**Hand-over after customer visit: short transfer conveyor**

The customer packs small parts and cartons and now carries them by hand between two machines. They want an end drive belt conveyor on two stands, with its own electric drive, adjustable side guides and a speed control. Other packers have the same gap in their lines, so we plan for 1,000 a year.

**Goods.** 20 to 85 mm wide and up to 80 mm tall, at most 15 kg on the belt when level. They lean on the guides with up to 20 N at any point, and the lane must not open by more than 5 mm.

**Speed.** Set by the operator without tools, up to at least 20 m/min. If goods jam, the drive should switch itself off within 15 s.

**Place.** The machines stand 1,050 mm apart. The conveyor must fit between them and carry over at least 800 mm; the customer's own plates bridge the rest. It may take up 600 mm across, guides included. Hand-over height is 950 mm, adjustable by 30 mm up and down. Some lines slope by up to 5 degrees, either way, with the middle at 950 mm. The floor is concrete, and the stands are to be bolted down.

**Handling.** Two people carry it in, so 45 kg at most.

**Upkeep.** The line fitter has ordinary hand tools and no patience for belts that wander. He must be able to take up at least 15 mm of belt stretch from the side, and change a worn belt on site with the drive left in place.

**Surroundings.** Dry indoor hall, 5 to 40 °C, cardboard dust. Supply is a 115 V, 60 Hz, 15 A socket with earth.

**Design reasoning**

**What the brief asks of the machine**

I design for 19 kg (190 N) on the belt, a quarter over the brief. With an assumed friction of 0.3 on a fixed bed, the goods drag with 57 N. On a 32 mm drum that is 57 N × 16 mm = 0.91 Nm. Starting empty takes an estimated 0.9 Nm, so the drive spindle needs about 1.8 Nm.

**Carrying and steering the belt**

1. **A fixed bed, not rollers.** A 20 mm part would dip between rollers. Sliding costs 57 N × 0.43 m/s = 24 W, which is cheap. The bed is an anodised aluminium extrusion screwed to the frame.

2. **Belt 95 mm wide with a rib underneath.** The width leaves 5 mm each side of the widest carton. The rib, 4 mm wide and 3 mm high, runs in a groove in the bed and both spindles, so nobody has to track the belt.

3. **Spindle axes 882 mm apart, drums 32 mm.** This gives 882 mm of carrying length. Two small rollers under the belt's edges support the return run near the middle.

**Getting 20 m/min past a low gearbox**

4. **Gearmotor with a timing belt.** The 190 W worm gearmotor gives 8 Nm at 175 rpm. Coupled straight to the spindle it would move the belt at 17.6 m/min, which is too slow. Pulleys of 32 and 22 teeth raise this to 255 rpm and 25.6 m/min, and leave 8 × 22/32 = 5.5 Nm.

5. **Motor above the belt.** Hung below, it would lie between the left stand's legs, little more than 10 mm from one of them, and limit sideways adjustment. Above, the gearbox leaves 96 mm over the belt, enough for 80 mm goods.

6. **A 10 mm spacer behind the drive plate.** The far rail stops against this plate. Without the spacer its face would stop 39 mm from the belt's middle, short of the 42.5 mm that an 85 mm carton needs. With it the face reaches 49 mm.

**Tension without skew**

7. **One pinion and two racks.** With a jack screw on each side, one turn's difference at 1 mm pitch would set the idler 0.6 degrees out of square. A single pinion across the frame pushes both idler head plates equally. At 2.8 Nm on a 5 mm hex key and 6 mm pitch radius, the racks push with 467 N together.

8. **Travel in two parts.** The loop at the first mark is 2 × 882 + π × 32 = 1,864 mm, so a 1,855 mm belt is stretched by 0.5 %. The 10 mm between the marks take up 20 mm of belt. The idler also goes 25 mm inward for a belt change.

9. **Head plates clamped by friction.** Two M6 screws per plate draw a steel bar against the frame's slot lips and hold the setting. Each plate carries half the 467 N, which takes 1.2 kN a screw at a friction of 0.1, light work for M6.

**A lane for every carton**

10. **Rails on posts and arms.** Each 914 mm aluminium rail carries a polyethylene facing and hangs on two 12 mm stainless arms. Slit nylon blocks clamp arm and post separately, so width and height are set independently. The lane closes to nothing and opens to 98 mm centred. The far rail's middle moves from 12 to 84 mm above the belt, the near one's higher still.

**Stands for uneven floors and sloping lines**

11. **Aluminium profiles.** Steel at the same sections would weigh 2.9 times as much, against a 45 kg limit. Legs and cross members share one 68 × 44 mm slotted extrusion.

12. **Feet on M20 stems.** They screw 79 mm in and 21 mm out from the setting that puts the belt at 983 mm, and have holes for floor anchors.

13. **Tilting tops.** Bent steel tops have curved slots round a pivot 82 mm below. The leg caps' corners reach 64 mm from the pivot and the top's underside is 77 mm away, so it clears at any angle. For a slope the other way the clamp screws go on the other diagonal. The stands sit 64 mm toward the drive side.

**Speed from a wall socket**

14. **90 V DC motor and thyristor bridge.** Rectified 115 V averages 0.9 × 115 = 104 V, enough for 90 V. The board sets the voltage from a knob, starts softly and trips on lasting overload. The box's steel back cools the bridge.

15. **Start and stop buttons with a no-volt release.** With a toggle switch the belt would restart by itself when power returns. The release drops out when power fails and stays out until someone presses start. The board's overload timer forgets the motor's heat after a stop, so the release's coil is fed through a thermal switch in the motor, at the cost of two more wires in the motor's cable.

**Making 1,000 a year**

- *Extruded aluminium* (frame, bed, rails, legs, mounts, roller clips): even walls, one section throughout.
- *Die-cast aluminium* (four head plates and four feet per machine): draft, even walls, stock left for boring.
- *Turned steel* (spindles, eccentric, posts, arms): chamfers, and spindles finished in one chucking.
- *Hobbed or milled alloy steel* (pinion, racks): room for the cutter to run out.
- *Sawn bar* (slot bars, foot plates, roller guards) and *sawn angle* (corner brackets): plain sections.
- *Laser-cut and, where needed, bent sheet and plate* (stand tops, guide brackets, covers, control box, drive plate, spacer): bend radii of one thickness, holes clear of bends.
- *Moulded* (cross blocks, leg caps): cored walls, draft.
- *Other pieces*: polyethylene rail facings extruded with even walls, acetal bushings turned, dial plate engraved and cut by laser, drive board etched and fitted with its components.
- *Bought*: gearmotor, belts, pulleys, keys, bearings, fasteners, bridge, switch, potentiometer, cords.

**Assembly**

1. Build both stands from their cross members outward.
2. Feed racks into the frame, drop in pinion and bushings, screw on the bed, slide in the slot bars.
3. Fit the far head plates, spacer and drive plate, then both spindles, then the near head plates.
4. Push the idler in, slip the belt on sideways, tension it, and add return rollers and mounts.
5. Screw the conveyor to the stands and fit the guides.
6. Fit gearmotor and keys, slide on both pulleys with the timing belt round them, then tensioner and cover.
7. Wire the controller, hang it on the right stand, test the earth and run the belt.

**Check against the brief**

- Volume: processes suit 1,000 a year; not costed.
- Goods size: met, 98 mm lane for 85 mm goods and 96 mm headroom for 80 mm.
- Load: about 1.8 Nm needed at 19 kg. The belt slips on the drum at about 3.3 Nm (467 N of tension, friction 0.3). Both friction values are to be tested.
- Guides: the rail alone bends 2.8 mm under 20 N at its longest free end. Posts, brackets and clamps add to that; to be tested. **Missed** if goods press both rails there at once: the lane then opens at least 5.6 mm, and 5 mm is allowed. The rail needs a stiffer section before release.
- Speed: met, 25.6 m/min against 20.
- Jam cut-out: **missed** for jammed goods. The belt slips below the motor's rated load, so the overload trip sees nothing. It protects only against a stalled drive. A photocell at each end of the lane must switch the drive off, until someone restarts it, when goods that went in don't come out in time; the delay and the lowest belt speed have to be worked out against the 15 s and tried with jammed cartons.
- Space: met, 936 of 1,050 mm long with the idler fully out, 497 of 600 mm across with the guides fully open; 882 mm carrying length, where 800 is the least.
- Height: met, 904 to 1,003 mm covers 920 to 980. Slope: met; at 5 degrees the stands, 504 mm apart, differ by 44 mm, so with the middle at 950 mm their feet sit about 11 to 55 mm in, of 79.
- Bolting down: met, with at least two anchors a foot; the cross member can block the way to the others. Sideways stiffness of the stands is to be tested.
- Mass: estimated at 37 kg, limit 45; to be tested.
- Stretch: met, 20 mm between the marks for the 15 asked.
- Belt change: the drive stays, but the near mounts, guide and return roller must come off, and the belt has an estimated 11 mm to spare over the head plates. To be tested.
- Wandering belt: the rib steers it; to be tested.
- Supply: met, 250 W from a socket good for 115 × 15 = 1,725 W.
- Surroundings: bearings must be ordered with seals; the controller's heat at 40 °C is to be tested.

Other weak spots: whether the thermal switch opens before the motor's winding overheats, speed holding and radio emission are to be tested.

The model that follows doesn't have the photocells or the stiffer rails yet, and both hold up its release.

design.py (build123d, millimetres) builds the pieces and their assembly, and ends with product, the parts list, where each made piece names the folder of its shop programs. Its other words: bodies: what moves as one, the first standing still; joins: how the copies of a body hold; joints: a tree, each at 0 in the pose drawn; holds_by: the pair that keeps a setting, or hand, or load; stops: copies that meet at the end of a range; couples: gears, screws, belts and cables; cables: drawn only; order: each copy with the way it comes from, and how far; show: about six seconds of the product at work; bends: pressed aside as the other moves; carries: the load of its use; yearly: how many are made in a year; spec: the ratings, loads, sizes and flows of such a product. Part 1 of 2:

FILE: design.py
"""End drive belt conveyor on two stands, with gearmotor, side guides and speed controller."""
import math

from build123d import *


# Conveyor. x runs along the belt, y across from its middle; heights named _Z count from the spindle axis.
AXIS, LENGTH = 965, 914
SPINDLE_R, BELT_W, BELT_T = 16, 95, 1.5
SPINDLE_X = LENGTH / 2 - SPINDLE_R
RIB_W, RIB_H, GROOVE_W, GROOVE_MOUTH, GROOVE_H = 4, 3, 5, 7, 3.5  # V-guide under the belt
M3_CLEAR, M5_CLEAR, M6_CLEAR = 3.4, 5.5, 6.6

# Frame and bed
SIDE, WALL, TOP_Z, SKIRT_Z, LIP = 51, 2.5, 11.5, -27, 1.5
SLOT_Z, SLOT_MOUTH, SLOT_H, SLOT_DEPTH = 3, 8, 12.4, 9  # side slots for M6 bars
SLOT_LIP = SIDE - WALL
SLOT_FLOOR = SLOT_LIP - SLOT_DEPTH
FLOOR_Z, WEB, SHELF_T = -8.7, 26.7, 10  # inside of the frame
RETRACT, TAKE_UP, LUG_X = 25, 10, 35  # the idler goes in for a belt change, and out from the first tension mark to the last
FRAME_FROM, FRAME_TO = LUG_X - SPINDLE_X, SPINDLE_X - LUG_X - RETRACT
BED_SINK, BED_SCREWS = 11.4, [(x, y) for x in (-370, -125, 115, 360) for y in (-33, 33)]
SLIDE_SECTION, DROP_IN_SECTION = (12, 8, 0), (11, 6, 3.5)  # height, thickness and the bevel by which a bar rolls in through the slot's mouth

# Head plates: x from the spindle axis toward the frame, z outward from the frame's side
HEAD_L, HEAD_T, DRAFT, PARTING, SCREW_SEAT = 128, 6, 3, 2, 3
HEAD_HOLES, THIRD_HOLE = [(75, SLOT_Z), (118, SLOT_Z)], (20.5, -9)
BOSS_H, THIRD_BOSS, SHAFT_HOLE, LUG_H, LUG_Z, LUG_SIZE, LUG_HOLLOW = 2.5, 7, 13, 30, -5, (10, 14), 3.5
OUTSIDE = SIDE + HEAD_T
SLIDE_BAR = (48, 136)
BEARING, END_FLOAT = (12, 24, 6), 0.25  # 6901, with room for the frame's tolerance in width
SHOULDER, SHOULDER_D = SIDE - BOSS_H, 15
JOURNAL_END = SHOULDER + BEARING[2]
SHAFT_D, SHAFT_END, KEY, KEY_L, KEY_Y, KEY_DEPTH = 11.98, 106, 4, 22, 93, 2.5  # DIN 6885 key 4 x 4
MAGNET, SLEEVE_D, SLEEVE_L, SLEEVE_HOLE, MAGNET_Y = 6, 8, 7, 9, 38
SLEEVE = (MAGNET + 0.2, SLEEVE_D + 0.08, SLEEVE_L, 0.3)

# Tensioning gear
MODULE, PRESSURE, TEETH, SHIFT, ADDENDUM, BACKLASH = 1, 14.5, 12, 0.6, 0.8, 0.1
PINION_X, PINION_D, PINION_END, PINION_TEETH = 150, 9, 36.8, (19, 26.5)
PINION_OD = MODULE * (TEETH + 2 * (SHIFT + ADDENDUM))
SOCKET_AF, SOCKET_DEPTH, SOCKET_DRILL, KEY_HOLE = 5.05, 7, (5.1, 10), 7  # for a 5 mm hex key
BUSH_D, BUSH_L = 17, 9.8
BUSH = (PINION_D + 0.1, BUSH_D, BUSH_L, 2.5)  # its chamfer clears the pocket's round corners
POCKET, POCKET_R = (BUSH_D + 0.1, 2 * (SLOT_FLOOR - WALL)), 3
RACK, RACK_Y, RACK_GAPS, RACK_STOP = 6, 23.5, (-4, 9), 11.2  # the pinion runs out of teeth just past the last mark
RACK_Z = SLOT_Z - MODULE * (TEETH / 2 + SHIFT)
RACK_SEAT = 3  # notch for the rack's end in the head plate's lug
RACK_ENDS = (-30, SPINDLE_X - LUG_X - PINION_X + RACK_SEAT)

# Return rollers
ROLLER_X, ROLLER_W, ROLLER_BOTTOM, ROLLER = 19, 32, -47, (8, 19, 6)  # 698
ROLLER_Z = 0.5 - SPINDLE_R - BELT_T - ROLLER[1] / 2  # lifts the return run a little, which is drawn straight
GUARD_T, GUARD_TOP, GUARD_POCKET, GUARD_BOSS, CLIP_T = 14, -19, (21, 7), (11, 0.5), 6
ROLLER_SEAT = GUARD_T - GUARD_POCKET[1] + GUARD_BOSS[1]
PIN_HOLE, CLIP_HOLES = ROLLER[0] - 0.02, [(x, -38.5) for x in (-10, 10)]

# Stands
STAND_X, STAND_Y, STAND_W, STAND_TOP = (-259, 245), 64, 306, 860
LEG_W, LEG_D, LEG_FROM, LEG_TO, LEG_SLOT, PORT_X, PORT_D = 68, 44, 140, 826, 25, 26, 5
LEG_Y, LEG_THREAD = (STAND_W - LEG_D) / 2, 18
CROSS_Z, CROSS_L = (193, 287), STAND_W - 2 * LEG_D
NUT_SLOT, NUT_ROOM = 10.6, 7.5  # slots for M6 square nuts of DIN 557 size
CORNER, CORNER_T, CORNER_L, CORNER_HOLE = 25, 3, 66, 15
TOP_W, TOP_T, PIVOT, CHEEK_R, TILT = 86, 5, 82, 53, 48
TOP_SLOTS = [(x, y) for x in (-22, 22) for y in (-68, 68)]
TOP_SLOT_L = 122
CAP_H, CAP_PEG, FOOT_PLATE, FOOT_PLATE_BORE = 6, PORT_D + 0.5, (72, 48, 20), (11, 9)
FOOT_D, FOOT_T, FOOT_H, ANCHOR_R, GATE_FLAT, STEM_D, STEM_PITCH, STEM_L, LOCK_NUT_H = 136, 5, 21, 54, 0.3, 20, 2.5, 160, 10
FOOT_TRAVEL = LEG_FROM - FOOT_PLATE[2] - FOOT_H - 2 * LOCK_NUT_H
MOUNT_W, MOUNT_T, MOUNT_TOP, MOUNT_PITCH, MOUNT_NUT_Y = 76, 5, 14, 46, 38
MOUNT_BASE, MOUNT_HOLES = STAND_TOP - AXIS, [(x, -55) for x in (-25, 25)]

# Guides
POST_X, POST_Y, ROD_D, POST_L, ARM_L, ARM_TIP, ROD_FLATS = (-109, 183), 80, 12, 160, 162, 7.5, (10, 8)
BRACKET_W, BRACKET_T, BRACKET_Z, BRACKET_TOP, BRACKET_REACH, BRACKET_PITCH = 46, 5, -19, 12, 43, 28
RAIL_Z, RAIL_BACK, RAIL_H, RAIL_LIP, RAIL_D, FACING_H, FACING_D = 1028, 56, 16, 2, 15.5, 24, 18
BLOCK_L, BLOCK, BLOCK_BORE, BLOCK_SCREW, SLIT, EAR = 64, 20, 9, 22, 2, 5
FACING_PLAY, FACING_SINK = 0.4, 6.9  # one countersunk screw keeps each facing from creeping
POST_THREAD, POST_DRILL, ARM_RELIEF, ROD_CAP = 16, 19, 4.6, (15, 16, 2, 11.6)
POST_FREE = AXIS + BRACKET_Z + BRACKET_T + POST_L + ROD_CAP[2] - ROD_CAP[1]  # height of the cap's rim

# Drive
MOTOR_AT, MOTOR_BOLT_R, PILOT_D = (-407, 154.5), 33, 26
WORM_Y, WORM_Z, HEAD_D = -38.5, 33.5, 77
PLATE_T, PLATE_X, PLATE_TOP, PLATE_FOOT, PLATE_SLANT = 10, (-466, -356), 209, 32, 10
SPACER_T, SPACER_TOP, PLATE_BORE = 10, 20, (11, 5)  # the spacer lets the far rail open past the belt's edge; screw heads are sunk behind the plate
PLATE_FRONT = OUTSIDE + SPACER_T
PLATE_BACK = PLATE_FRONT + PLATE_T
PULLEY_Y, PULLEY_TEETH = PLATE_BACK + 2, (32, 22)  # 5 mm pitch
TENSIONER_AT, TENSIONER, THROW, ECCENTRIC_AF, ECCENTRIC_HEAD = (-439, 80), (17, 35, 10), 3, 19, 7.5  # two 6003 side by side
ECCENTRIC_SEAT = 2 * TENSIONER[2] + 1
PILLARS, PILLAR_L = [(-380, 195), (-385, -10)], 35
SHEET_T, SEAM, COVER_CHAMFER = 1.2, 0.15, 15
COVER_D = PILLAR_L + SHEET_T - 0.3
COVER = [(PLATE_X[0] + COVER_CHAMFER, SKIRT_Z), (PLATE_X[1], SKIRT_Z), (PLATE_X[1], PLATE_TOP), (PLATE_X[0] + PLATE_SLANT, PLATE_TOP), (PLATE_X[0], SKIRT_Z + COVER_CHAMFER)]
MOTOR_BOLTS = [(MOTOR_AT[0] + p.position.X, MOTOR_AT[1] + p.position.Y) for p in PolarLocations(MOTOR_BOLT_R, 4)]
PLATE_HOLES = [(x - SPINDLE_X, z) for x, z in (*HEAD_HOLES, THIRD_HOLE)]

# Controller: x and y from the middle of the box's back, z toward its front
BOX_AT, BOX_W, BOX_H, BOX_D, BOX_LIP, LID_LIP = (89, 586), 156, 220, 124, 16, 22
BOX = [(-BOX_W / 2, -BOX_H / 2), (BOX_W / 2, -BOX_H / 2), (BOX_W / 2, BOX_H / 2), (-BOX_W / 2, BOX_H / 2)]
FRONT_SCREWS, LIP_SCREWS, LIP_SCREW_Z = [(x, 38) for x in (-69, 69)], (-38, 38), 113
PANEL, PANEL_Y, PANEL_T = (116, 67), 67, 1
KNOB_AT, SWITCH_AT, LAMP_AT, LID_STUD = (33, 63), (-37, 63), (0, 90), (-12, 45)
PANEL_HOLES = [(KNOB_AT, 10.2), (LAMP_AT, 7.2)]
PEG_D, PEG_Y = 3, -10  # locating peg of the potentiometer
PEG_HOLES = [((KNOB_AT[0], KNOB_AT[1] + PEG_Y), PEG_D + 0.2)]
KNOB_SWEEP, TICKS, TICK_R = 300, 11, (18.5, 22)
SWITCH_CUT, SWITCH_FRAME, SWITCH_D = (27, 45), (33, 51, 5), 36  # start-stop switch with no-volt release
BUTTONS, BUTTON_D, BUTTON_THROW = {"Start button": (11, 5), "Stop button": (-11, 8)}, 16, 3  # y from the switch's middle, and height over the dial plate
GLANDS, GLAND_Z = (-50, 30), 50
EARTH_STUDS = {"earth": (-20, -82), "bonding": (5, -82)}  # one for the mains earth alone, one for lid and motor
HANGER_H, HANGER_T, HANGER_Y = 30, 6, 88
HANGER_BOX = (-55, 55)
HANGER_LEG = [STAND_X[1] - BOX_AT[0] + x for x in (-LEG_SLOT, LEG_SLOT)]
HANGER_ENDS = (-70, HANGER_LEG[1] + 9)
BOARD, BOARD_T, STANDOFF_H = (116, 120), 1.6, 8
BOARD_HOLES = [(x, y) for x in (-53, 53) for y in (-55, 55)]
TERMINALS = {"mains": (-38, -52, 2), "lamp": (-21, -52, 2), "motor": (13, -52, 2),
             "switch": (-38, 52, 2), "bridge in": (-21, 52, 2), "gates": (-4, 52, 2), "bridge out": (13, 52, 2), "speed": (34.5, 52, 3)}
BRIDGE_Y, BRIDGE_PITCH, BRIDGE_EAR, BRIDGE_TABS, BRIDGE_H = 86, 48.6, 4, (12, 16), 24  # thyristor bridge, cooled by the box's back
BRIDGE_STUDS = [(s * BRIDGE_PITCH / 2, BRIDGE_Y) for s in (-1, 1)]
TERMINAL_PITCH, CLINCH_HOLE, GLAND_HOLE = 7.5, 5.4, 16.2  # for M4 clinch nuts and M16 x 1.5 glands
BACK_HOLES = [(BOARD_HOLES, 4.2), (list(EARTH_STUDS.values()), 4), (BRIDGE_STUDS, 5), ([(x, y) for x in HANGER_BOX for y in (-HANGER_Y, HANGER_Y)], 8.7)]  # for clinch parts
LID_PLAY, LID_HOLE = 0.4, 5
LID_SIDE, LID_HOLES = (BOX_H + SHEET_T) / 2 + LID_PLAY, [*PANEL_HOLES, *PEG_HOLES, (LID_STUD, 4), *((at, LID_HOLE) for at in FRONT_SCREWS)]

UP, DOWN = (Align.CENTER, Align.CENTER, Align.MIN), (Align.CENTER, Align.CENTER, Align.MAX)
CUT = Mode.SUBTRACT


def both_halves(half):
    return [*half, *((-x, y) for x, y in reversed(half) if x)]


def bent(points, t):
    """Section of a sheet whose middle runs through the points, bent at an inside radius of t."""
    with BuildSketch() as section:
        with BuildLine():
            FilletPolyline(*points, radius=1.5 * t)
        trace(line_width=t)
    return section.sketch


def drilled(d, depth):
    """A blind hole down from z = 0, with the drill's point."""
    with BuildPart() as hole:
        with BuildSketch(Plane.XZ):
            Polygon((0, 0), (0, -depth - 0.3 * d), (d / 2, -depth), (d / 2, 0), align=None)
        revolve()
    return hole.part


def tray_sides(corners, t):
    """For each side of a tray: a plane across it at its first corner (x inward, y up), and the spans of its bend and of its wall."""
    points = [Vector(corner) for corner in corners]
    runs = [b - a for a, b in zip(points, points[1:] + points[:1])]
    mitres = [t * math.tan(math.radians(runs[k - 1].get_angle(run)) / 2) for k, run in enumerate(runs)]
    return [(Plane(point, Vector(0, 0, 1).cross(run), run), *((n * a + SEAM, run.length - n * b - SEAM) for n in (2, 1)))
            for point, run, a, b in zip(points, runs, mitres, mitres[1:] + mitres[:1])]


def tray(corners, depth, t, lipped=()):
    """A floor on z = 0 with a wall bent up from each side, closed corner to corner; the lipped walls turn in again at the top."""
    with BuildPart() as part:
        with BuildSketch():
            Polygon(*corners, align=None)
            offset(amount=-2 * t, kind=Kind.INTERSECTION)
        extrude(amount=t)
        for k, (plane, root, wall) in enumerate(tray_sides(corners, t)):
            path = [(3 * t, t / 2), (t / 2, t / 2), (t / 2, depth - t / 2 * bool(lipped))] + [(BOX_LIP, depth - t / 2)] * (k in lipped)
            for (start, end), low, size in ((root, 0, (2 * t, 2 * t)), (wall, 2 * t, (BOX_LIP, depth))):
                with BuildSketch(plane.offset(start)):
                    add(bent(path, t))
                    with Locations((0, low)):
                        Rectangle(*size, align=Align.MIN, mode=Mode.INTERSECT)
                extrude(amount=end - start)
    return part.part


# ---- Conveyor body

def frame_section():
    low, high, back = SLOT_Z - SLOT_H / 2, SLOT_Z + SLOT_H / 2, SLOT_FLOOR - WALL
    mouth, rib, roof = (SLOT_Z - SLOT_MOUTH / 2, SLOT_Z + SLOT_MOUTH / 2), WEB - RACK - 0.3, FLOOR_Z + RACK + 0.3
    with BuildSketch() as section:
        Polygon(*both_halves([
            (SLOT_FLOOR, FLOOR_Z - WALL), (SLOT_FLOOR, low - WALL), (SLOT_LIP, low - WALL),
            (SLOT_LIP, SKIRT_Z), (SIDE + LIP, SKIRT_Z), (SIDE + LIP, SKIRT_Z + WALL), (SIDE, SKIRT_Z + WALL),  # skirt and lip
            (SIDE, mouth[0]), (SLOT_LIP, mouth[0]), (SLOT_LIP, low), (SLOT_FLOOR, low),  # side slot
            (SLOT_FLOOR, high), (SLOT_LIP, high), (SLOT_LIP, mouth[1]), (SIDE, mouth[1]),
            (SIDE, SPINDLE_R - 0.5), (SLOT_LIP, SPINDLE_R - 0.5), (SLOT_LIP, TOP_Z), (WEB, TOP_Z),  # seat of the bed plate
            (WEB, roof + WALL), (WEB - 3, roof + WALL), (WEB - 3, roof), (WEB, roof), (WEB, FLOOR_Z),  # rack channel
            (rib, FLOOR_Z), (rib, FLOOR_Z + 3), (rib - WALL, FLOOR_Z + 3), (rib - WALL, FLOOR_Z)]), align=None)
        with Locations([(s * (WEB + WALL + back) / 2, (FLOOR_Z + TOP_Z - SHELF_T) / 2) for s in (-1, 1)]):
            RectangleRounded(back - WEB - WALL, TOP_Z - SHELF_T - FLOOR_Z, 1, mode=CUT)
    return section.sketch


def make_frame():
    with BuildPart() as frame:
        with BuildSketch(Plane.YZ.offset(FRAME_FROM)):
            add(frame_section())
        extrude(amount=FRAME_TO - FRAME_FROM)
        with BuildSketch(Plane.XY.offset(SLOT_Z - POCKET[0] / 2)):  # pocket for the pinion and its bushes
            with Locations((PINION_X, 0)):
                RectangleRounded(*POCKET, POCKET_R)
        extrude(amount=BUSH_D + 1, mode=CUT)
        with Locations(Pos(PINION_X, 0, SLOT_Z) * Rot(X=90)):
            Hole(KEY_HOLE / 2)
        with Locations([(x, y, TOP_Z) for x, y in BED_SCREWS]):
            Hole(2.5, SHELF_T + 1)
    return frame.part


def bed_section():
    edge, under, groove = SLOT_LIP - 0.3, SPINDLE_R - WALL, SPINDLE_R - GROOVE_H
    with BuildSketch() as section:
        Polygon(*both_halves([
            (GROOVE_W / 2 + WALL, groove - WALL), (GROOVE_MOUTH / 2 + WALL, under), (WEB - 2, under), (WEB, TOP_Z), (edge, TOP_Z),
            (edge, SPINDLE_R), (GROOVE_MOUTH / 2, SPINDLE_R), (GROOVE_W / 2, groove)]), align=None)
    return section.sketch


def make_bed_plate():
    with BuildPart() as bed:
        with BuildSketch(Plane.YZ.offset(FRAME_FROM)):
            add(bed_section())
        extrude(amount=FRAME_TO - FRAME_FROM)
        with Locations([(x, y, SPINDLE_R) for x, y in BED_SCREWS]):
            CounterSinkHole(M5_CLEAR / 2, BED_SINK / 2, counter_sink_angle=90)
    return bed.part


def head_casting():
    """The left head plate as it leaves the die."""
    with BuildPart() as plate:
        with BuildSketch(Plane.XY.offset(PARTING)) as outline:
            with BuildLine():
                nose = CenterArc((0, 0), SPINDLE_R, 90, 135)
                Polyline(nose @ 1, (-SKIRT_Z - SPINDLE_R * math.sqrt(2), SKIRT_Z), (HEAD_L, SKIRT_Z), (HEAD_L, SPINDLE_R), nose @ 0)
            make_face()
            fillet(outline.vertices().group_by(Axis.X)[-1], 4)
        extrude(outline.sketch, HEAD_T - PARTING, taper=DRAFT)
        extrude(outline.sketch, -PARTING)
        with Locations((0, 0, HEAD_T)):
            Cone(12.5, 12, 0.8, align=UP)
        Cone(SPINDLE_R - 0.5, SPINDLE_R - 0.3, BOSS_H, align=DOWN)
        with Locations(THIRD_HOLE):
            Cone(5.6, 6, THIRD_BOSS, align=DOWN)
        with Locations((*THIRD_HOLE, -THIRD_BOSS)):  # cored for the tap drill
            Cone(2.2, 1.9, THIRD_BOSS + PARTING - 0.5, align=UP, mode=CUT)
        with BuildSketch():  # tongue that keys into the side slot
            with Locations(((LUG_X + HEAD_L) / 2, SLOT_Z)):
                RectangleRounded(HEAD_L - LUG_X - 2, SLOT_MOUTH - 0.3, 1)
        extrude(amount=-1.5, taper=DRAFT)
        with BuildSketch() as lug:  # ribbed lug that the rack pushes
            with Locations((LUG_X - LUG_SIZE[0] / 2, LUG_Z)):
                Rectangle(*LUG_SIZE)
            with Locations((LUG_X - LUG_SIZE[0], LUG_Z)):
                Rectangle(2 * LUG_HOLLOW, LUG_SIZE[1] / 2, mode=CUT)
            fillet(lug.vertices(), 1.2)
        extrude(amount=-LUG_H, taper=1.2)
        with BuildSketch(Plane.XY.offset(RACK_Y + RACK / 2 - SIDE + 0.1)):  # seat of the rack
            with Locations((LUG_X - RACK_SEAT, RACK_Z + MODULE - RACK / 2)):
                Rectangle(RACK, RACK + 0.1, align=(Align.MIN, Align.CENTER))
        extrude(amount=-2 * RACK, taper=-1, mode=CUT)
        with BuildSketch():  # cored out behind
            with Locations(((LUG_X + HEAD_L) / 2, -12)):
                RectangleRounded(HEAD_L - LUG_X - 8, 17, 3)
        extrude(amount=2.5, taper=10, mode=CUT)
        fillet(plate.edges().filter_by_position(Axis.Z, 2.4, 2.6), 1.5)
        with Locations((LUG_X - 1, SKIRT_Z + WALL + 0.3)):  # room for the frame's lip
            Box(HEAD_L, 5, PARTING, align=(Align.MIN, Align.MAX, Align.MIN), mode=CUT)
        with Locations((0, 0, -BOSS_H)):
            Cone(BEARING[1] / 2 - 0.4, BEARING[1] / 2 - 0.75, BEARING[2] - 0.4, align=UP, mode=CUT)
            Cone(9.5, 9, BEARING[2] + 0.8, align=UP, mode=CUT)
        with Locations([(x, y, SCREW_SEAT) for x, y in (*HEAD_HOLES, THIRD_HOLE)]):
            Cone(5.6, 6, HEAD_T, align=UP, mode=CUT)
        fillet(plate.edges(Select.LAST).group_by(Axis.Z)[0], 0.5)
        with Locations([(x, SPINDLE_R, PARTING) for x in (LUG_X + RETRACT, LUG_X + RETRACT + TAKE_UP)]):  # tension marks
            Cone(0.7, 1.1, HEAD_T, align=UP, mode=CUT)
    return plate.part


def make_head_plate(right=False, shaft=False):
    with BuildPart() as plate:
        add(head_casting())
        with Locations((0, 0, -BOSS_H)):
            Cylinder(BEARING[1] / 2 + 0.005, BEARING[2] + END_FLOAT, align=UP, mode=CUT)
        with Locations(HEAD_HOLES):
            Hole(M6_CLEAR / 2)
        with Locations(THIRD_HOLE):
            Hole(3)
        if shaft:
            Hole(SHAFT_HOLE / 2)
        if right:
            mirror(about=Plane.YZ, mode=Mode.REPLACE)
    return plate.part


def spindle_profile(drive):
    """Radius and length from the near end to the far one."""
    journal = BEARING[0] / 2 + 0.005
    half = [(SPINDLE_R - GROOVE_H, GROOVE_W / 2), (SPINDLE_R, GROOVE_MOUTH / 2), (SPINDLE_R, BELT_W / 2 - 0.5), (SPINDLE_R - 0.5, BELT_W / 2),
            (SHOULDER_D / 2, BELT_W / 2), (SHOULDER_D / 2, SHOULDER), (journal, SHOULDER)]
    stub = [(journal, JOURNAL_END - 0.5), (journal - 0.5, JOURNAL_END)]
    shaft = [(journal, JOURNAL_END), (SHAFT_D / 2, JOURNAL_END + 1), (SHAFT_D / 2, SHAFT_END - 0.5), (SHAFT_D / 2 - 0.5, SHAFT_END)]
    return [(r, -z) for r, z in reversed(half + stub)] + half + (shaft if drive else stub)


def make_spindle(drive):
    points = spindle_profile(drive)
    with BuildPart() as spindle:
        with BuildSketch(Plane.XZ):
            Polygon((0, points[0][1]), *points, (0, points[-1][1]), align=None)
        revolve()
        if drive:  # keyway; the knurl on the two drums is not drawn
            with BuildSketch(Plane.YZ.offset(BEARING[0] / 2 - KEY_DEPTH)):
                with Locations((0, KEY_Y)):
                    SlotOverall(KEY_L, KEY, rotation=90)
            extrude(amount=KEY, mode=CUT)
        else:
            with Locations(Pos(SPINDLE_R, 0, MAGNET_Y) * Rot(Y=90)):
                Hole(SLEEVE_D / 2, SLEEVE_HOLE)
    return spindle.part


def make_tube(bore, d, length, edge=0):
    with BuildPart() as tube:
        Cylinder(d / 2, length, align=UP)
        if edge:
            chamfer(tube.edges().sort_by(Axis.Z)[-1], edge)
        Hole(bore / 2)
    return tube.part

def make_slot_bar(ends, holes, height, t, bevel):
    with BuildPart() as bar:
        with Locations((sum(ends) / 2, 0)):
            Box(ends[1] - ends[0], height, t, align=DOWN)
        if bevel:
            chamfer(bar.edges().filter_by(Axis.X).group_by(Axis.Z)[0], bevel)
        with Locations([(x, 0) for x in holes]):
            Hole(3)
    return bar.part


SLOT_BARS = {"Slide bar": (SLIDE_BAR, [x for x, _ in HEAD_HOLES], *SLIDE_SECTION),
             "Mount bar": ((-MOUNT_PITCH / 2 - 9, MOUNT_PITCH / 2 + 9), (-MOUNT_PITCH / 2, MOUNT_PITCH / 2), *DROP_IN_SECTION),
             "Guide bar": ((-BRACKET_PITCH / 2 - 9, BRACKET_PITCH / 2 + 9), (-BRACKET_PITCH / 2, BRACKET_PITCH / 2), *DROP_IN_SECTION)}

def make_rack():
    pitch, slope = math.pi * MODULE, math.tan(math.radians(PRESSURE))
    root, tip = ((pitch / 2 + BACKLASH) / 2 + h * MODULE * slope for h in (-1.25, 1))
    with BuildPart() as rack:
        with Locations((sum(RACK_ENDS) / 2, 0, MODULE)):
            Box(RACK_ENDS[1] - RACK_ENDS[0], RACK, RACK, align=DOWN)
        with BuildSketch(Plane.XZ):  # toothed only where the pinion runs
            with Locations([(k * pitch, 0) for k in range(RACK_GAPS[0], RACK_GAPS[1] + 1)]):
                Polygon(*both_halves([(root, -1.25 * MODULE), (tip, MODULE)]), align=None)
        extrude(amount=RACK, both=True, mode=CUT)
    return rack.part


def make_pinion():
    angle = math.radians(PRESSURE)
    base, root, tip = MODULE * TEETH / 2 * math.cos(angle), MODULE * (TEETH / 2 + SHIFT - 1.25), PINION_OD / 2
    at_base = (math.pi / 2 + 2 * SHIFT * math.tan(angle) - BACKLASH / MODULE) / TEETH + math.tan(angle) - angle
    flank = []
    for r in (base + (tip - base) * (k / 5) ** 2 for k in range(6)):
        roll = math.acos(base / r)
        half = at_base - math.tan(roll) + roll
        flank.append((r * math.cos(half), r * math.sin(half)))
    with BuildSketch() as tooth:
        with BuildLine():
            Polyline(flank[0], (0, 0), (flank[0][0], -flank[0][1]))
            Spline(*flank)
            Spline(*((x, -y) for x, y in flank))
            ThreePointArc(flank[-1], (tip, 0), (flank[-1][0], -flank[-1][1]))
        make_face()
    with BuildPart() as pinion:
        Cylinder(PINION_D / 2, PINION_END, align=UP)
        chamfer(pinion.edges().sort_by(Axis.Z)[-1], 0.5)
        with BuildSketch(Plane.XY.offset(PINION_TEETH[0])):
            Circle(root)
            with PolarLocations(0, TEETH):
                add(tooth.sketch)
        extrude(amount=PINION_TEETH[1] - PINION_TEETH[0])
        with BuildSketch(Plane.XY.offset(PINION_END)):
            RegularPolygon(SOCKET_AF / 2, 6, major_radius=False)
        extrude(amount=-SOCKET_DEPTH, mode=CUT)
        with Locations((0, 0, PINION_END)):
            add(drilled(*SOCKET_DRILL), mode=CUT)
        mirror(about=Plane.XY)
    return pinion.part


def clip_section():
    hook, inside = SKIRT_Z + WALL, SLOT_LIP + 0.2  # stands clear of the guard, so that the screws squeeze the skirt
    with BuildSketch() as section:
        Polygon((inside, ROLLER_BOTTOM), (SIDE + CLIP_T, ROLLER_BOTTOM), (SIDE + CLIP_T, hook + 1), (SIDE + CLIP_T - 2, hook + 3), (SIDE, hook + 3),
                (SIDE, hook), (SIDE + LIP + 0.2, hook), (SIDE + LIP + 0.2, SKIRT_Z - 0.2), (inside, SKIRT_Z - 0.2), align=None)
    return section.sketch


def make_roller_clip():
    with BuildPart() as clip:
        with BuildSketch(Plane.YZ):
            add(clip_section())
        extrude(amount=ROLLER_W / 2, both=True)
        with Locations(Plane.XZ.offset(-SIDE)), Locations(CLIP_HOLES):
            Hole(M6_CLEAR / 2)
    return clip.part


def make_roller_guard():
    with BuildPart() as guard:
        with Locations((0, (GUARD_TOP + ROLLER_BOTTOM) / 2)):
            Box(ROLLER_W, GUARD_TOP - ROLLER_BOTTOM, GUARD_T, align=UP)
        with Locations((0, ROLLER_Z, GUARD_T - GUARD_POCKET[1])):
            Cylinder(GUARD_POCKET[0] / 2, GUARD_POCKET[1], align=UP, mode=CUT)
            Cylinder(GUARD_BOSS[0] / 2, GUARD_BOSS[1], align=UP)  # seat of the roller's inner ring
            Hole(PIN_HOLE / 2)
        with Locations(CLIP_HOLES):
            Hole(3)
    return guard.part


# ---- Stands

def mount_section():
    out, foot, lip = SIDE + MOUNT_T, MOUNT_BASE + MOUNT_T, SKIRT_Z + WALL + 0.3
    near, far = MOUNT_NUT_Y - NUT_SLOT / 2, MOUNT_NUT_Y + NUT_SLOT / 2
    with BuildSketch() as section:
        Polygon((near - 3, MOUNT_BASE), (out + 2, MOUNT_BASE), (out + 2, lip), (out, lip + 4), (out, MOUNT_TOP), (SIDE, MOUNT_TOP),
                (SIDE, lip), (SIDE + LIP + 0.3, lip), (SIDE + LIP + 0.3, SKIRT_Z), (SLOT_LIP, SKIRT_Z), (SLOT_LIP, SKIRT_Z - 3), (SIDE, SKIRT_Z - 5),  # ledge under the frame
                (SIDE, foot), (far + 3, foot), (far + 3, foot + 3), (far, foot + 3), (far, foot), (near, foot), (near, foot + 3), (near - 3, foot + 3), align=None)
    return section.sketch


def make_mount():
    with BuildPart() as mount:
        with BuildSketch(Plane.YZ):
            add(mount_section())
        extrude(amount=MOUNT_W / 2, both=True)
        with Locations(Plane.XZ), Locations((-MOUNT_PITCH / 2, SLOT_Z), (MOUNT_PITCH / 2, SLOT_Z), *MOUNT_HOLES):
            Hole(M6_CLEAR / 2)
        with Locations([(x, MOUNT_NUT_Y, MOUNT_BASE + MOUNT_T) for x, _ in TOP_SLOTS[::2]]):
            Hole(M6_CLEAR / 2, MOUNT_T)
    return mount.part


def cheek_outline():
    """A cheek of the stand top, from the tilt pivot up to its bend."""
    with BuildSketch() as cheek:
        Circle(CHEEK_R)
        Rectangle(TOP_W, PIVOT - 2 * TOP_T, align=(Align.CENTER, Align.MIN))
        Rectangle(TOP_W, 2 * PIVOT, mode=Mode.INTERSECT)
        for middle in (90, 270):
            SlotArc(CenterArc((0, 0), LEG_SLOT * math.sqrt(2), middle - TILT, 2 * TILT, mode=Mode.PRIVATE), 7, mode=CUT)
    return cheek.sketch


def make_stand_top():
    side = (STAND_W + TOP_T) / 2
    with BuildPart() as top:
        with BuildSketch(Plane.YZ):
            add(bent([(-side, -3 * TOP_T), (-side, -TOP_T / 2), (side, -TOP_T / 2), (side, -3 * TOP_T)], TOP_T))
        extrude(amount=TOP_W / 2, both=True)
        with BuildSketch(*(Plane.XZ.offset(y) for y in (-side, side))):
            with Locations((0, -PIVOT)):
                add(cheek_outline())
        extrude(amount=TOP_T / 2, both=True)
        with BuildSketch():
            with Locations(TOP_SLOTS):
                SlotOverall(TOP_SLOT_L, 7, rotation=90)
        extrude(amount=-TOP_T, mode=CUT)
    return top.part


def leg_section():
    room_y = LEG_D / 2 - WALL - NUT_ROOM / 2
    with BuildSketch() as hollow:
        Rectangle(LEG_W - 2 * WALL, LEG_D - 2 * WALL)
        with GridLocations(2 * LEG_SLOT, 2 * room_y, 2, 2):
            Rectangle(NUT_SLOT + 2 * WALL, NUT_ROOM + 2 * WALL, mode=CUT)
        with GridLocations(2 * PORT_X + 2, 0, 2, 1):
            RectangleRounded(13, 11, 3, mode=CUT)
    with BuildSketch() as section:
        RectangleRounded(LEG_W, LEG_D, 2)
        add(hollow.sketch, mode=CUT)
        with GridLocations(2 * LEG_SLOT, 2 * room_y, 2, 2):
            Rectangle(NUT_SLOT, NUT_ROOM, mode=CUT)
        with GridLocations(2 * LEG_SLOT, 0, 2, 1):
            with GridLocations(0, LEG_D, 1, 2):
                Rectangle(M6_CLEAR, 3 * WALL, mode=CUT)
        with GridLocations(2 * PORT_X, 0, 2, 1):  # open screw ports
            Circle(PORT_D / 2, mode=CUT)
        Rectangle(2 * PORT_X, 2.7, mode=CUT)
    return section.sketch


def make_profile(length, tapped=0):
    with BuildPart() as leg:
        extrude(leg_section(), length)
        if tapped:
            with GridLocations(2 * PORT_X, 0, 2, 1):
                Cylinder(3, tapped, align=UP, mode=CUT)
    return leg.part


def make_leg_cap():
    with BuildPart() as cap:
        with BuildSketch():
            RectangleRounded(LEG_W - 0.4, LEG_D - 0.4, 3)
        extrude(amount=CAP_H, taper=2)
        fillet(cap.edges().group_by(Axis.Z)[-1], 1.5)
        with BuildSketch():
            RectangleRounded(LEG_W - 4, LEG_D - 4, 1.5)
        extrude(amount=CAP_H - 2, taper=3, mode=CUT)
        with Locations((0, 0, CAP_H - 2)), GridLocations(2 * PORT_X, 0, 2, 1):  # pegs in the screw ports
            Cone(CAP_PEG / 2 - 0.1, CAP_PEG / 2 + 0.1, 12, align=DOWN)
            Cone(1.4, 1.15, 12, align=DOWN, mode=CUT)
    return cap.part


def make_corner_bracket():
    with BuildPart() as angle:
        Box(CORNER_L, CORNER, CORNER_T, align=(Align.CENTER, Align.MIN, Align.MIN))
        Box(CORNER_L, CORNER_T, CORNER, align=(Align.CENTER, Align.MIN, Align.MIN))
        with Locations(Plane.XY, Plane.XZ), Locations((-LEG_SLOT, CORNER_HOLE), (LEG_SLOT, CORNER_HOLE)):
            Hole(M6_CLEAR / 2)
    return angle.part


def make_foot_plate():
    with BuildPart() as plate:
        Box(*FOOT_PLATE, align=DOWN)
        Hole(STEM_D / 2)
        with GridLocations(2 * PORT_X, 0, 2, 1):
            CounterBoreHole(M6_CLEAR / 2, FOOT_PLATE_BORE[0] / 2, FOOT_PLATE_BORE[1])
    return plate.part


def foot_casting():
    with BuildPart() as foot:
        with BuildSketch(Plane.XZ) as section:
            Polygon((8, 0), (13, 0), (13.7, FOOT_H - 4), (18, FOOT_H - 4), (21, 0), (FOOT_D / 2, 0), (FOOT_D / 2, 3), (FOOT_D / 2 - 1, FOOT_T),
                    (24, FOOT_T), (21.5, FOOT_H), (8.6, FOOT_H), align=None)
            fillet(section.vertices().filter_by(lambda v: v.X > 10 and v.Y > 3), 1.2)
        revolve()
        with PolarLocations(ANCHOR_R, 4):
            Cone(4.5, 4.9, FOOT_T, align=UP, mode=CUT)
        split(bisect_by=Plane.YZ.offset(FOOT_D / 2 - GATE_FLAT), keep=Keep.BOTTOM)  # flat for the gate
    return foot.part


def make_foot():
    with BuildPart() as foot:
        add(foot_casting())
        Hole(STEM_D / 2)
    return foot.part


# ---- Guides

def make_guide_bracket():
    t = BRACKET_T
    with BuildPart() as bracket:
        with BuildSketch(Plane.YZ):
            add(bent([(SIDE + t / 2, BRACKET_TOP), (SIDE + t / 2, BRACKET_Z + t / 2), (SIDE + BRACKET_REACH, BRACKET_Z + t / 2)], t))
        extrude(amount=BRACKET_W / 2, both=True)
        fillet(bracket.edges().filter_by(Axis.Y).group_by(Axis.Z)[-1] + bracket.edges().filter_by(Axis.Z).group_by(Axis.Y)[-1], 4)
        with Locations(Plane.XZ), Locations((-BRACKET_PITCH / 2, SLOT_Z), (BRACKET_PITCH / 2, SLOT_Z)):
            Hole(M6_CLEAR / 2)
        with Locations((0, POST_Y)):
            Hole(M6_CLEAR / 2)
    return bracket.part


def guide_rod(length):
    with BuildPart() as rod:
        Cylinder(ROD_D / 2, length, align=UP)
        chamfer(rod.edges().filter_by(GeomType.CIRCLE), 0.5)
        with Locations((0, 0, length)), GridLocations(0, ROD_FLATS[0] + 2, 1, 2):  # spanner flats under the cap
            Box(ROD_D, 2, ROD_FLATS[1], align=DOWN, mode=CUT)
    return rod.part


def make_post():
    with BuildPart() as post:
        add(guide_rod(POST_L))
        Cylinder(3, POST_THREAD, align=UP, mode=CUT)
        add(drilled(5, POST_DRILL), rotation=(180, 0, 0), mode=CUT)
    return post.part


def make_arm():
    core = ARM_RELIEF / 2
    with BuildPart() as arm:
        add(guide_rod(ARM_L))
        with BuildSketch(Plane.XZ):  # M6 tip with its relief
            Polygon((0, 0), (0, -ARM_TIP), (core, -ARM_TIP), (3, 3 - core - ARM_TIP), (3, -RAIL_LIP), (core, -RAIL_LIP), (core, 0), align=None)
        revolve()
    return arm.part


def rail_section():
    """x runs from the rail's back toward the lane."""
    wall = RAIL_LIP + 6.5
    with BuildSketch() as section:
        Polygon((0, M6_CLEAR / 2), (RAIL_LIP, M6_CLEAR / 2), (RAIL_LIP, NUT_SLOT / 2), (wall, NUT_SLOT / 2), (wall, 0), (RAIL_D, 0),
                (RAIL_D, RAIL_H / 2), (RAIL_D - 2, RAIL_H / 2), (RAIL_D - 2, 3), (wall + 2, 3), (wall + 2, RAIL_H / 2), (0, RAIL_H / 2), align=None)
        mirror(about=Plane.XZ)
    return section.sketch


def facing_section():
    with BuildSketch() as section:
        with Locations((FACING_D - 3.5, 0)):
            RectangleRounded(7, FACING_H, 1.5)
        with Locations((RAIL_D, 0)):
            Rectangle(2 + FACING_PLAY, RAIL_H + FACING_PLAY, align=(Align.MAX, Align.CENTER), mode=CUT)
            Rectangle(10, RAIL_H - 5, align=(Align.MAX, Align.CENTER), mode=CUT)
    return section.sketch


def make_rail():
    with BuildPart() as rail:
        extrude(rail_section(), LENGTH / 2, both=True)
        with Locations(Plane.YZ):
            Hole(1.5)
    return rail.part


def make_rail_facing():
    with BuildPart() as facing:
        extrude(facing_section(), LENGTH / 2, both=True)
        with Locations(Plane.YZ.offset(FACING_D)):
            CounterSinkHole(M3_CLEAR / 2, FACING_SINK / 2, counter_sink_angle=90)
    return facing.part


def jaw_cuts():
    """What is cut from the cross block for the post: bore and slit, then ear pockets and screw hole."""
    with BuildPart() as grip:
        with Locations((-BLOCK_BORE, 0)):
            Cone(ROD_D / 2 + 0.02, ROD_D / 2 + 0.13, BLOCK / 2, align=UP)
        mirror(about=Plane.XY)
        with BuildSketch(Plane.YZ.offset(-BLOCK_BORE)):
            Polygon(*both_halves([(SLIT / 2 + 0.2, -BLOCK / 2), (SLIT / 2, 0), (SLIT / 2 + 0.2, BLOCK / 2)]), align=None)
        extrude(amount=BLOCK_BORE - BLOCK_L / 2)
    with BuildPart() as screw:
        with BuildSketch(Plane.XZ.offset(EAR)):
            with Locations((-BLOCK_SCREW, 0)):
                Circle(BLOCK / 2 - 2.5)
                with Locations((5.1, 0)):
                    Rectangle(BLOCK, BLOCK, align=(Align.MIN, Align.CENTER), mode=CUT)
        extrude(amount=BLOCK / 2 - EAR, taper=-1)
        with BuildSketch(Plane.XZ.offset(BLOCK / 2)):  # cores out the middle
            with Locations((-1.6, 0)):
                RectangleRounded(2.2, 13, 0.8)
        extrude(amount=-6, taper=1)
        mirror(about=Plane.XZ)
        with Locations(Pos(-BLOCK_SCREW, 0) * Rot(X=90)):
            Cylinder(M6_CLEAR / 2, 2 * EAR)
    return grip.part, screw.part


def make_cross_block():
    with BuildPart() as jaw:
        with BuildSketch(Plane.XZ):
            SlotOverall(BLOCK_L, BLOCK)
            split(bisect_by=Plane.YZ, keep=Keep.BOTTOM)
        extrude(amount=BLOCK / 2, both=True)
        add(jaw_cuts(), mode=CUT)
    with BuildPart() as block:
        add(jaw.part)
        add(jaw.part.rotate(Axis((0, 0, 0), (0, 1, 1)), 180))
    return block.part


# ---- Drive

def drive_plate_outline():
    with BuildSketch() as plate:
        toe = HEAD_L - SPINDLE_X
        Polygon((PLATE_X[0] - 0.5, SKIRT_Z), (toe, SKIRT_Z), (toe, PLATE_FOOT), (PLATE_X[1], PLATE_FOOT), *COVER[2:4], align=None)
        fillet(plate.vertices().sort_by(Axis.X)[0], 22)
        fillet(plate.vertices().filter_by(lambda v: v.X > PLATE_X[1] - 1 or v.Y > PLATE_TOP - 1), 3)
        with Locations(MOTOR_AT, (-SPINDLE_X, 0)):
            Circle(PILOT_D / 2, mode=CUT)
    return plate.sketch


def make_drive_plate():
    with BuildPart() as plate:
        extrude(drive_plate_outline(), -PLATE_T)
        with Locations([Pos(*place, -PLATE_T) * Rot(X=180) for place in PLATE_HOLES + MOTOR_BOLTS]):
            CounterBoreHole(M6_CLEAR / 2, PLATE_BORE[0] / 2, PLATE_BORE[1])
        with Locations((TENSIONER_AT[0], TENSIONER_AT[1] - THROW)):
            Hole(3)
        with Locations(PILLARS):
            Hole(2.5)
    return plate.part


def spacer_outline():
    with BuildSketch() as spacer:
        add(drive_plate_outline())
        split(bisect_by=Plane.XZ.offset(-SPACER_TOP))
        fillet(spacer.vertices().group_by(Axis.Y)[-1], 3)
    return spacer.sketch


def make_drive_spacer():
    with BuildPart() as spacer:
        extrude(spacer_outline(), -SPACER_T, dir=(0, 0, 1))
        with Locations(PLATE_HOLES):
            Hole(M6_CLEAR / 2)
    return spacer.part


def make_drive_cover():
    with BuildPart() as cover:
        add(tray(COVER, COVER_D, SHEET_T))
        with Locations(PILLARS):
            Hole(2.75)
    return cover.part


def make_eccentric():
    with BuildPart() as eccentric:
        Cylinder(TENSIONER[0] / 2 + 0.005, ECCENTRIC_SEAT, align=UP)
        chamfer(eccentric.edges().sort_by(Axis.Z)[0], 0.3)
        with BuildSketch(Plane.XY.offset(ECCENTRIC_SEAT)):
            RegularPolygon(ECCENTRIC_AF / 2, 6, major_radius=False)
        extrude(amount=ECCENTRIC_HEAD)
        with Locations((-THROW, 0)):
            Hole(M6_CLEAR / 2)
    return eccentric.part


# ---- Controller

def make_control_box():
    with BuildPart() as box:
        add(tray(BOX, BOX_D, SHEET_T, lipped=(1, 3)))
        for points, d in BACK_HOLES:
            with Locations(points):
                Cylinder(d / 2, SHEET_T, align=UP, mode=CUT)
        with Locations([(x, y, BOX_D) for x, y in FRONT_SCREWS]):
            Hole(CLINCH_HOLE / 2, SHEET_T)
        with Locations(Plane.XZ), Locations([(x, LIP_SCREW_Z) for x in LIP_SCREWS]):
            Hole(CLINCH_HOLE / 2)
        with Locations(Plane.XZ.offset(BOX_H / 2)), Locations([(x, GLAND_Z) for x in GLANDS]):
            Hole(GLAND_HOLE / 2, SHEET_T)
    return box.part


def make_control_lid():
    t, side = SHEET_T, LID_SIDE
    with BuildPart() as lid:
        with BuildSketch(Plane.YZ):
            add(bent([(-side, t - LID_LIP), (-side, t / 2), (side, t / 2), (side, t - LID_LIP)], t))
        extrude(amount=BOX_W / 2, both=True)
        for at, d in LID_HOLES:
            with Locations(at):
                Hole(d / 2)
        with Locations(SWITCH_AT):
            Box(*SWITCH_CUT, 3 * t, mode=CUT)
        with Locations(Plane.XZ), Locations([(x, LIP_SCREW_Z - BOX_D) for x in LIP_SCREWS]):
            Hole(LID_HOLE / 2)
    return lid.part


def dial_outline():
    with BuildSketch() as plate:
        with Locations((0, PANEL_Y)):
            RectangleRounded(*PANEL, 2)
        with Locations(SWITCH_AT):
            Rectangle(SWITCH_CUT[0] + 0.4, SWITCH_CUT[1] + 0.4, mode=CUT)
        for at, d in PANEL_HOLES:
            with Locations(at):
                Circle(d / 2, mode=CUT)
    return plate.sketch


def make_dial_plate():
    with BuildPart() as plate:
        extrude(dial_outline(), PANEL_T)
        with Locations((*KNOB_AT, PANEL_T)), PolarLocations(sum(TICK_R) / 2, TICKS, 90 - KNOB_SWEEP / 2, KNOB_SWEEP, endpoint=True):
            Box(TICK_R[1] - TICK_R[0], 0.3, 0.3, align=DOWN, mode=CUT)
    return plate.part


def hanger_outline():
    with BuildSketch() as bar:
        with Locations((sum(HANGER_ENDS) / 2, 0)):
            RectangleRounded(HANGER_ENDS[1] - HANGER_ENDS[0], HANGER_H, 3)
        with Locations([(x, 0) for x in (*HANGER_BOX, *HANGER_LEG)]):
            Circle(M6_CLEAR / 2, mode=CUT)
    return bar.sketch


def make_hanger():
    with BuildPart() as bar:
        extrude(hanger_outline(), -HANGER_T)
    return bar.part


def make_drive_board():
    with BuildPart() as board:
        Box(*BOARD, BOARD_T, align=UP)
        with Locations(BOARD_HOLES):
            Hole(1.6)
    return board.part


# ---- Bought parts

def turned(*points):
    with BuildPart() as part:
        with BuildSketch(Plane.XZ):
            Polygon(*points, align=None)
        revolve()
    return part.part

def screw(d, length, head_d, head_h, key, style="cap"):
    top = 0 if style in ("countersunk", "set") else head_h
    head = {"cap": [(d / 2, 0), (head_d / 2, 0), (head_d / 2, top - 0.5), (head_d / 2 - 0.5, top)],
            "button": [(d / 2, 0), (head_d / 2, 0), (head_d / 2, 0.15 * top), (0.38 * head_d, 0.7 * top), (0.2 * head_d, top)],
            "countersunk": [(d / 2, -head_h), (head_d / 2, 0)], "set": [(d / 2, 0)]}[style]
    with BuildPart() as part:
        add(turned((0, -length), (0.4 * d, -length), (d / 2, 0.1 * d - length), *head, (0, top)))
        with BuildSketch(Plane.XY.offset(top)):
            RegularPolygon(key / 2, 6, major_radius=False)
        extrude(amount=-0.55 * head_h, mode=CUT)
    return part.part


def nut(d, flats, height, sides=6):
    with BuildPart() as part:
        with BuildSketch():
            RegularPolygon(flats / 2, sides, major_radius=False, rotation=45 * (sides == 4))
        extrude(amount=height)
        Hole(d / 2)
    return part.part


def spring_nut():
    """A slot nut as it sits in a leg; free, its leaves stand 1.5 mm higher, so that it stays where it is put."""
    floor = 5 - NUT_ROOM
    with BuildPart() as part:
        add(nut(6, 10, 5, 4))
        with BuildSketch(Plane.YZ):
            Polygon((4.5, 0.3), (4.5, 0), (12, floor), (12, floor + 0.3), align=None)
            mirror(about=Plane.YZ)
        extrude(amount=4, both=True)
    return part.part

def hex_standoff():
    with BuildPart() as part:
        with BuildSketch():
            RegularPolygon(4, 6, major_radius=False)
        extrude(amount=PILLAR_L)
        Cylinder(2.5, 8, align=DOWN)
        with Locations((0, 0, PILLAR_L)):
            Hole(2.5, 12)
    return part.part


def bearing(bore, d, width):
    ring = bore + 0.32 * (d - bore)
    return make_tube(bore, ring, width), make_tube(ring + 0.1, d, width)


def band(wheels, thickness, width):
    """A closed belt, anticlockwise round wheels (x, y, r); a wheel of negative r presses on its back."""
    with BuildPart() as belt:
        for grow, mode in ((thickness, Mode.ADD), (0, CUT)):
            runs = []
            for (x0, y0, r0), (x1, y1, r1) in zip(wheels, wheels[1:] + wheels[:1]):
                way = math.atan2(y1 - y0, x1 - x0) - math.acos((r0 - r1) / math.hypot(x1 - x0, y1 - y0))
                out = Vector(math.cos(way), math.sin(way))
                runs.append((Vector(x0, y0) + out * (r0 + grow), Vector(x1, y1) + out * (r1 + grow)))
            with BuildSketch():
                with BuildLine():
                    for (a, b), (c, _) in zip(runs, runs[1:] + runs[:1]):
                        Line(a, b)
                        TangentArc(b, c, tangent=b - a)
                make_face()
            extrude(amount=width / 2, both=True, mode=mode)
    return belt.part


def conveyor_belt():
    # a new belt, stretched 0.5 % at the first tension mark; the V-guide is drawn square
    with BuildPart() as belt:
        add(band([(x, 0, SPINDLE_R) for x in (-SPINDLE_X, SPINDLE_X)], BELT_T, BELT_W))
        add(band([(x, 0, SPINDLE_R - RIB_H) for x in (-SPINDLE_X, SPINDLE_X)], RIB_H, RIB_W))
    return belt.part


def pulley_r(teeth):
    return teeth * 5 / math.tau - 0.57


def pulley(teeth):
    r = pulley_r(teeth)
    with BuildPart() as part:
        with BuildSketch(Plane.XY.offset(1)):
            Circle(r)
            with PolarLocations(r - 0.5, teeth):
                Circle(1.5, mode=CUT)
        extrude(amount=16)
        with Locations((0, 0, 0), (0, 0, 17)):
            Cylinder(r + 3, 1, align=UP)
        Cylinder(12.5, 26, align=UP)
        Hole(BEARING[0] / 2)
        Box(7.8, KEY + 0.04, 26, align=(Align.MIN, Align.CENTER, Align.MIN), mode=CUT)
        with Locations(Pos(12.5, 0, 22) * Rot(Y=90)):
            Hole(2, 6)
    return part.part


def shaft_key():
    with BuildPart() as key:
        with BuildSketch(Plane.YZ.offset(BEARING[0] / 2 - KEY_DEPTH)):
            with Locations((0, KEY_Y)):
                SlotOverall(KEY_L - 0.1, KEY, rotation=90)
        extrude(amount=KEY)
    return key.part


def gearmotor():
    """Origin on the output axis in the mounting face; the worm lies above it and the motor to the right."""
    along = Plane((0, WORM_Y, WORM_Z), (0, 1, 0), (1, 0, 0))
    with BuildPart() as unit:
        with BuildSketch(Plane.XZ):
            Circle(41)
            with Locations((0, 39)):
                RectangleRounded(74, 78, 3)
        extrude(amount=HEAD_D)
        with Locations(Plane.XZ.offset(HEAD_D)):
            add(turned((0, 0), (40, 0), (39, 4), (25, 4), (24, 9), (22, 10), (0, 10)))  # bearing cover
            with Locations((0, 64)):
                CounterBoreHole(3, 8.5, 1.5, 5)  # oil plug
            with Locations((0, 0, 4)):
                with GridLocations(0, 2 * MOTOR_BOLT_R, 1, 2):
                    add(screw(6, 3, 10, 4, 4))
                with GridLocations(2 * MOTOR_BOLT_R, 0, 2, 1):
                    Hole(3, 8)
        with Locations(along):
            add(turned((0, 30), (27.5, 30), (27.5, 60), (54, 62), (56, 64), (56, 69), (52, 69), (52, 72), (57, 72), (60, 76), (60, 86), (59.4, 86), (59.4, 87),
                       (60, 87), (60, 250), (63, 250), (63, 276), (60, 287), (53, 296), (42, 300), (0, 300)))
            with Locations((0, 0, 62)), PolarLocations(46, 4, 45):
                Cylinder(4.5, 10)  # flange screws
            with Locations((0, 0, 300)):
                for r, count in ((16, 6), (32, 12)):
                    with PolarLocations(r, count):
                        Hole(4, 3)  # fan grille
            with Locations(Pos(0, 0, 142) * Rot(Z=90)):
                Cylinder(60.8, 68, arc_size=55, align=None)  # rating plate
            with Locations((0, 0, 236)), PolarLocations(60, 2, 150):
                Cylinder(7, 4, rotation=(0, 90, 0))  # brush caps
            with Locations((0, 0, 236)), PolarLocations(64, 1, -20):
                Cylinder(9, 22, rotation=(0, 90, 0))  # cable gland
        with Locations(Plane.XZ):
            Cylinder(PILOT_D / 2 - 0.2, 3, align=DOWN)
            Cylinder(6.05, 60, mode=CUT)
            with PolarLocations(MOTOR_BOLT_R, 4):
                Cylinder(3, 14, align=UP, mode=CUT)
    with BuildPart() as shaft:
        with Locations((0, 0, PLATE_FRONT - 29)):
            Cylinder(SHAFT_D / 2, SHAFT_END - PLATE_FRONT + 29, align=UP)
        add(shaft_key(), mode=CUT)
    return unit.part, shaft.part


def thyristor_bridge():
    with BuildPart() as unit:
        with BuildSketch():
            RectangleRounded(63.5, 32, 3)
        extrude(amount=BRIDGE_EAR)
        Box(36, 32, BRIDGE_H - 8, align=UP)
        with GridLocations(*BRIDGE_TABS, 3, 2):  # 6.3 mm blade terminals
            Box(6.3, 0.8, BRIDGE_H, align=UP)
        with GridLocations(BRIDGE_PITCH, 0, 2, 1):
            Hole(2.6)
    return unit.part


def panel_unit(d, bush, body, flats):
    """A potentiometer with its nut: the dial plate's face is z = 0."""
    with BuildPart() as unit:
        with Locations((0, 0, -SHEET_T - PANEL_T)):
            Box(*body, align=DOWN)
            Cylinder(d / 2, SHEET_T + PANEL_T + bush, align=UP)
            with Locations((0, PEG_Y)):
                Cylinder(PEG_D / 2, 1, align=UP)
        with Locations((0, 0, bush)):
            Hole(3.05, bush + 6)
    return unit.part, nut(d, flats, 2)


def release_switch():
    """A start-stop switch with no-volt release, snapped in from the front: the dial plate's face is z = 0."""
    with BuildPart() as unit:
        Box(*SWITCH_CUT, SWITCH_D + SHEET_T + PANEL_T, align=DOWN)
        Box(*SWITCH_FRAME, align=UP)
        with Locations([(0, y, SWITCH_FRAME[2]) for y, _ in BUTTONS.values()]):
            Hole(BUTTON_D / 2 + 0.05, SWITCH_FRAME[2] + 7)
    return unit.part


def push_button(y, top):
    with BuildPart() as button:
        with Locations((0, y, top)):
            Cylinder(BUTTON_D / 2, top + 3, align=DOWN)
    return button.part


def knob():
    with BuildPart() as part:
        add(turned((9, 0), (17, 0), (17, 2), (13, 5), (11.5, 18), (10.5, 19), (0, 19), (0, 15), (3, 15), (3, 6), (9, 6)))
        with Locations((0, 0, 6)), PolarLocations(13, 12, 15):
            Cylinder(1.5, 14, align=UP, mode=CUT)
        with Locations((0, 12, 4)):
            Box(1.2, 10, 4)  # pointer
        with Locations(Pos(0, -13, 11) * Rot(X=90)):
            Hole(2, 11)
    return part.part


def mains_plug():
    with BuildPart() as plug:  # NEMA 5-15P
        with BuildSketch(Plane.XY, Plane.XY.offset(22)):
            RectangleRounded(26, 24, 6)
        with BuildSketch(Plane.XY.offset(32), Plane.XY.offset(48)):
            Circle(6.5)
        loft(ruled=True)
        with Locations((0, 4)), GridLocations(12.7, 0, 2, 1):
            Box(1.5, 6.35, 16, align=DOWN)
        with Locations((0, -7.9)):
            Cylinder(2.4, 19, align=DOWN)
    return plug.part


def at(x, y, z, up=(0, 0, 1), right=None):
    """A place whose z axis points along up."""
    return Plane((x, y, z), right or ((0, 0, 1) if up[0] else (1, 0, 0)), up).location


def across(x, y, z, side, right=None):
    """A place at y on that side of the belt (-1 near, 1 far), facing outward."""
    return at(x, side * y, AXIS + z, (0, side, 0), right)


def turned_to(side, x, y=0, z=AXIS):
    """A piece drawn for the far side, on either side."""
    return Location((x, y, z), (0, 0, 90 - 90 * side))


SIDES = (-1, 1)
ENDS = [(end, side) for end in SIDES for side in SIDES]
STANDS = [(x, side) for x in STAND_X for side in SIDES]
POSTS = [(x, side) for side in SIDES for x in POST_X]
BOX_PLACE = at(BOX_AT[0], STAND_Y - LEG_Y + LEG_D / 2, BOX_AT[1], (0, -1, 0))
PANEL_Z = BOX_D + SHEET_T + PANEL_T
PLUG_AT, CONNECTOR_AT = (-62, -124, 12), (-39, 166, 0)

if __name__ == "__main__":
    low = {length: screw(6, length, 10, 4, 4) for length in (10, 12, 16, 25, 30, 40)}
    cap = {length: screw(6, length, 10, 6, 5) for length in (16, 20)}
    square_nut, slot_nut, washer, thin_nut = nut(6, 10, 5, 4), spring_nut(), make_tube(6.4, 12, 1.6), nut(STEM_D, 30, LOCK_NUT_H)
    m4_button, m4_nut, set_screw = screw(4, 8, 7.6, 2.2, 2.5, "button"), nut(4, 7, 3.2), screw(4, 5, 4, 3, 2, "set")
    inner, outer = bearing(*BEARING)
    roller_inner, roller_outer = bearing(*ROLLER)
    tension_inner, tension_outer = bearing(*TENSIONER)
    motor, motor_shaft = gearmotor()
    pot, pot_nut = panel_unit(10, 5, (24, 24, 12), 13)
    left_plate, rack, mount, clip, guard = make_head_plate(), make_rack(), make_mount(), make_roller_clip(), make_roller_guard()
    slide_bar, mount_bar, guide_bar = (make_slot_bar(*bar) for bar in SLOT_BARS.values())
    leg, cross_member, stand_top = make_profile(LEG_TO - LEG_FROM, LEG_THREAD), make_profile(CROSS_L), make_stand_top()
    leg_cap, corner, foot_plate, foot = make_leg_cap(), make_corner_bracket(), make_foot_plate(), make_foot()
    bracket, post, arm, block = make_guide_bracket(), make_post(), make_arm(), make_cross_block()
    rail, facing, hanger, key = make_rail(), make_rail_facing(), make_hanger(), shaft_key()
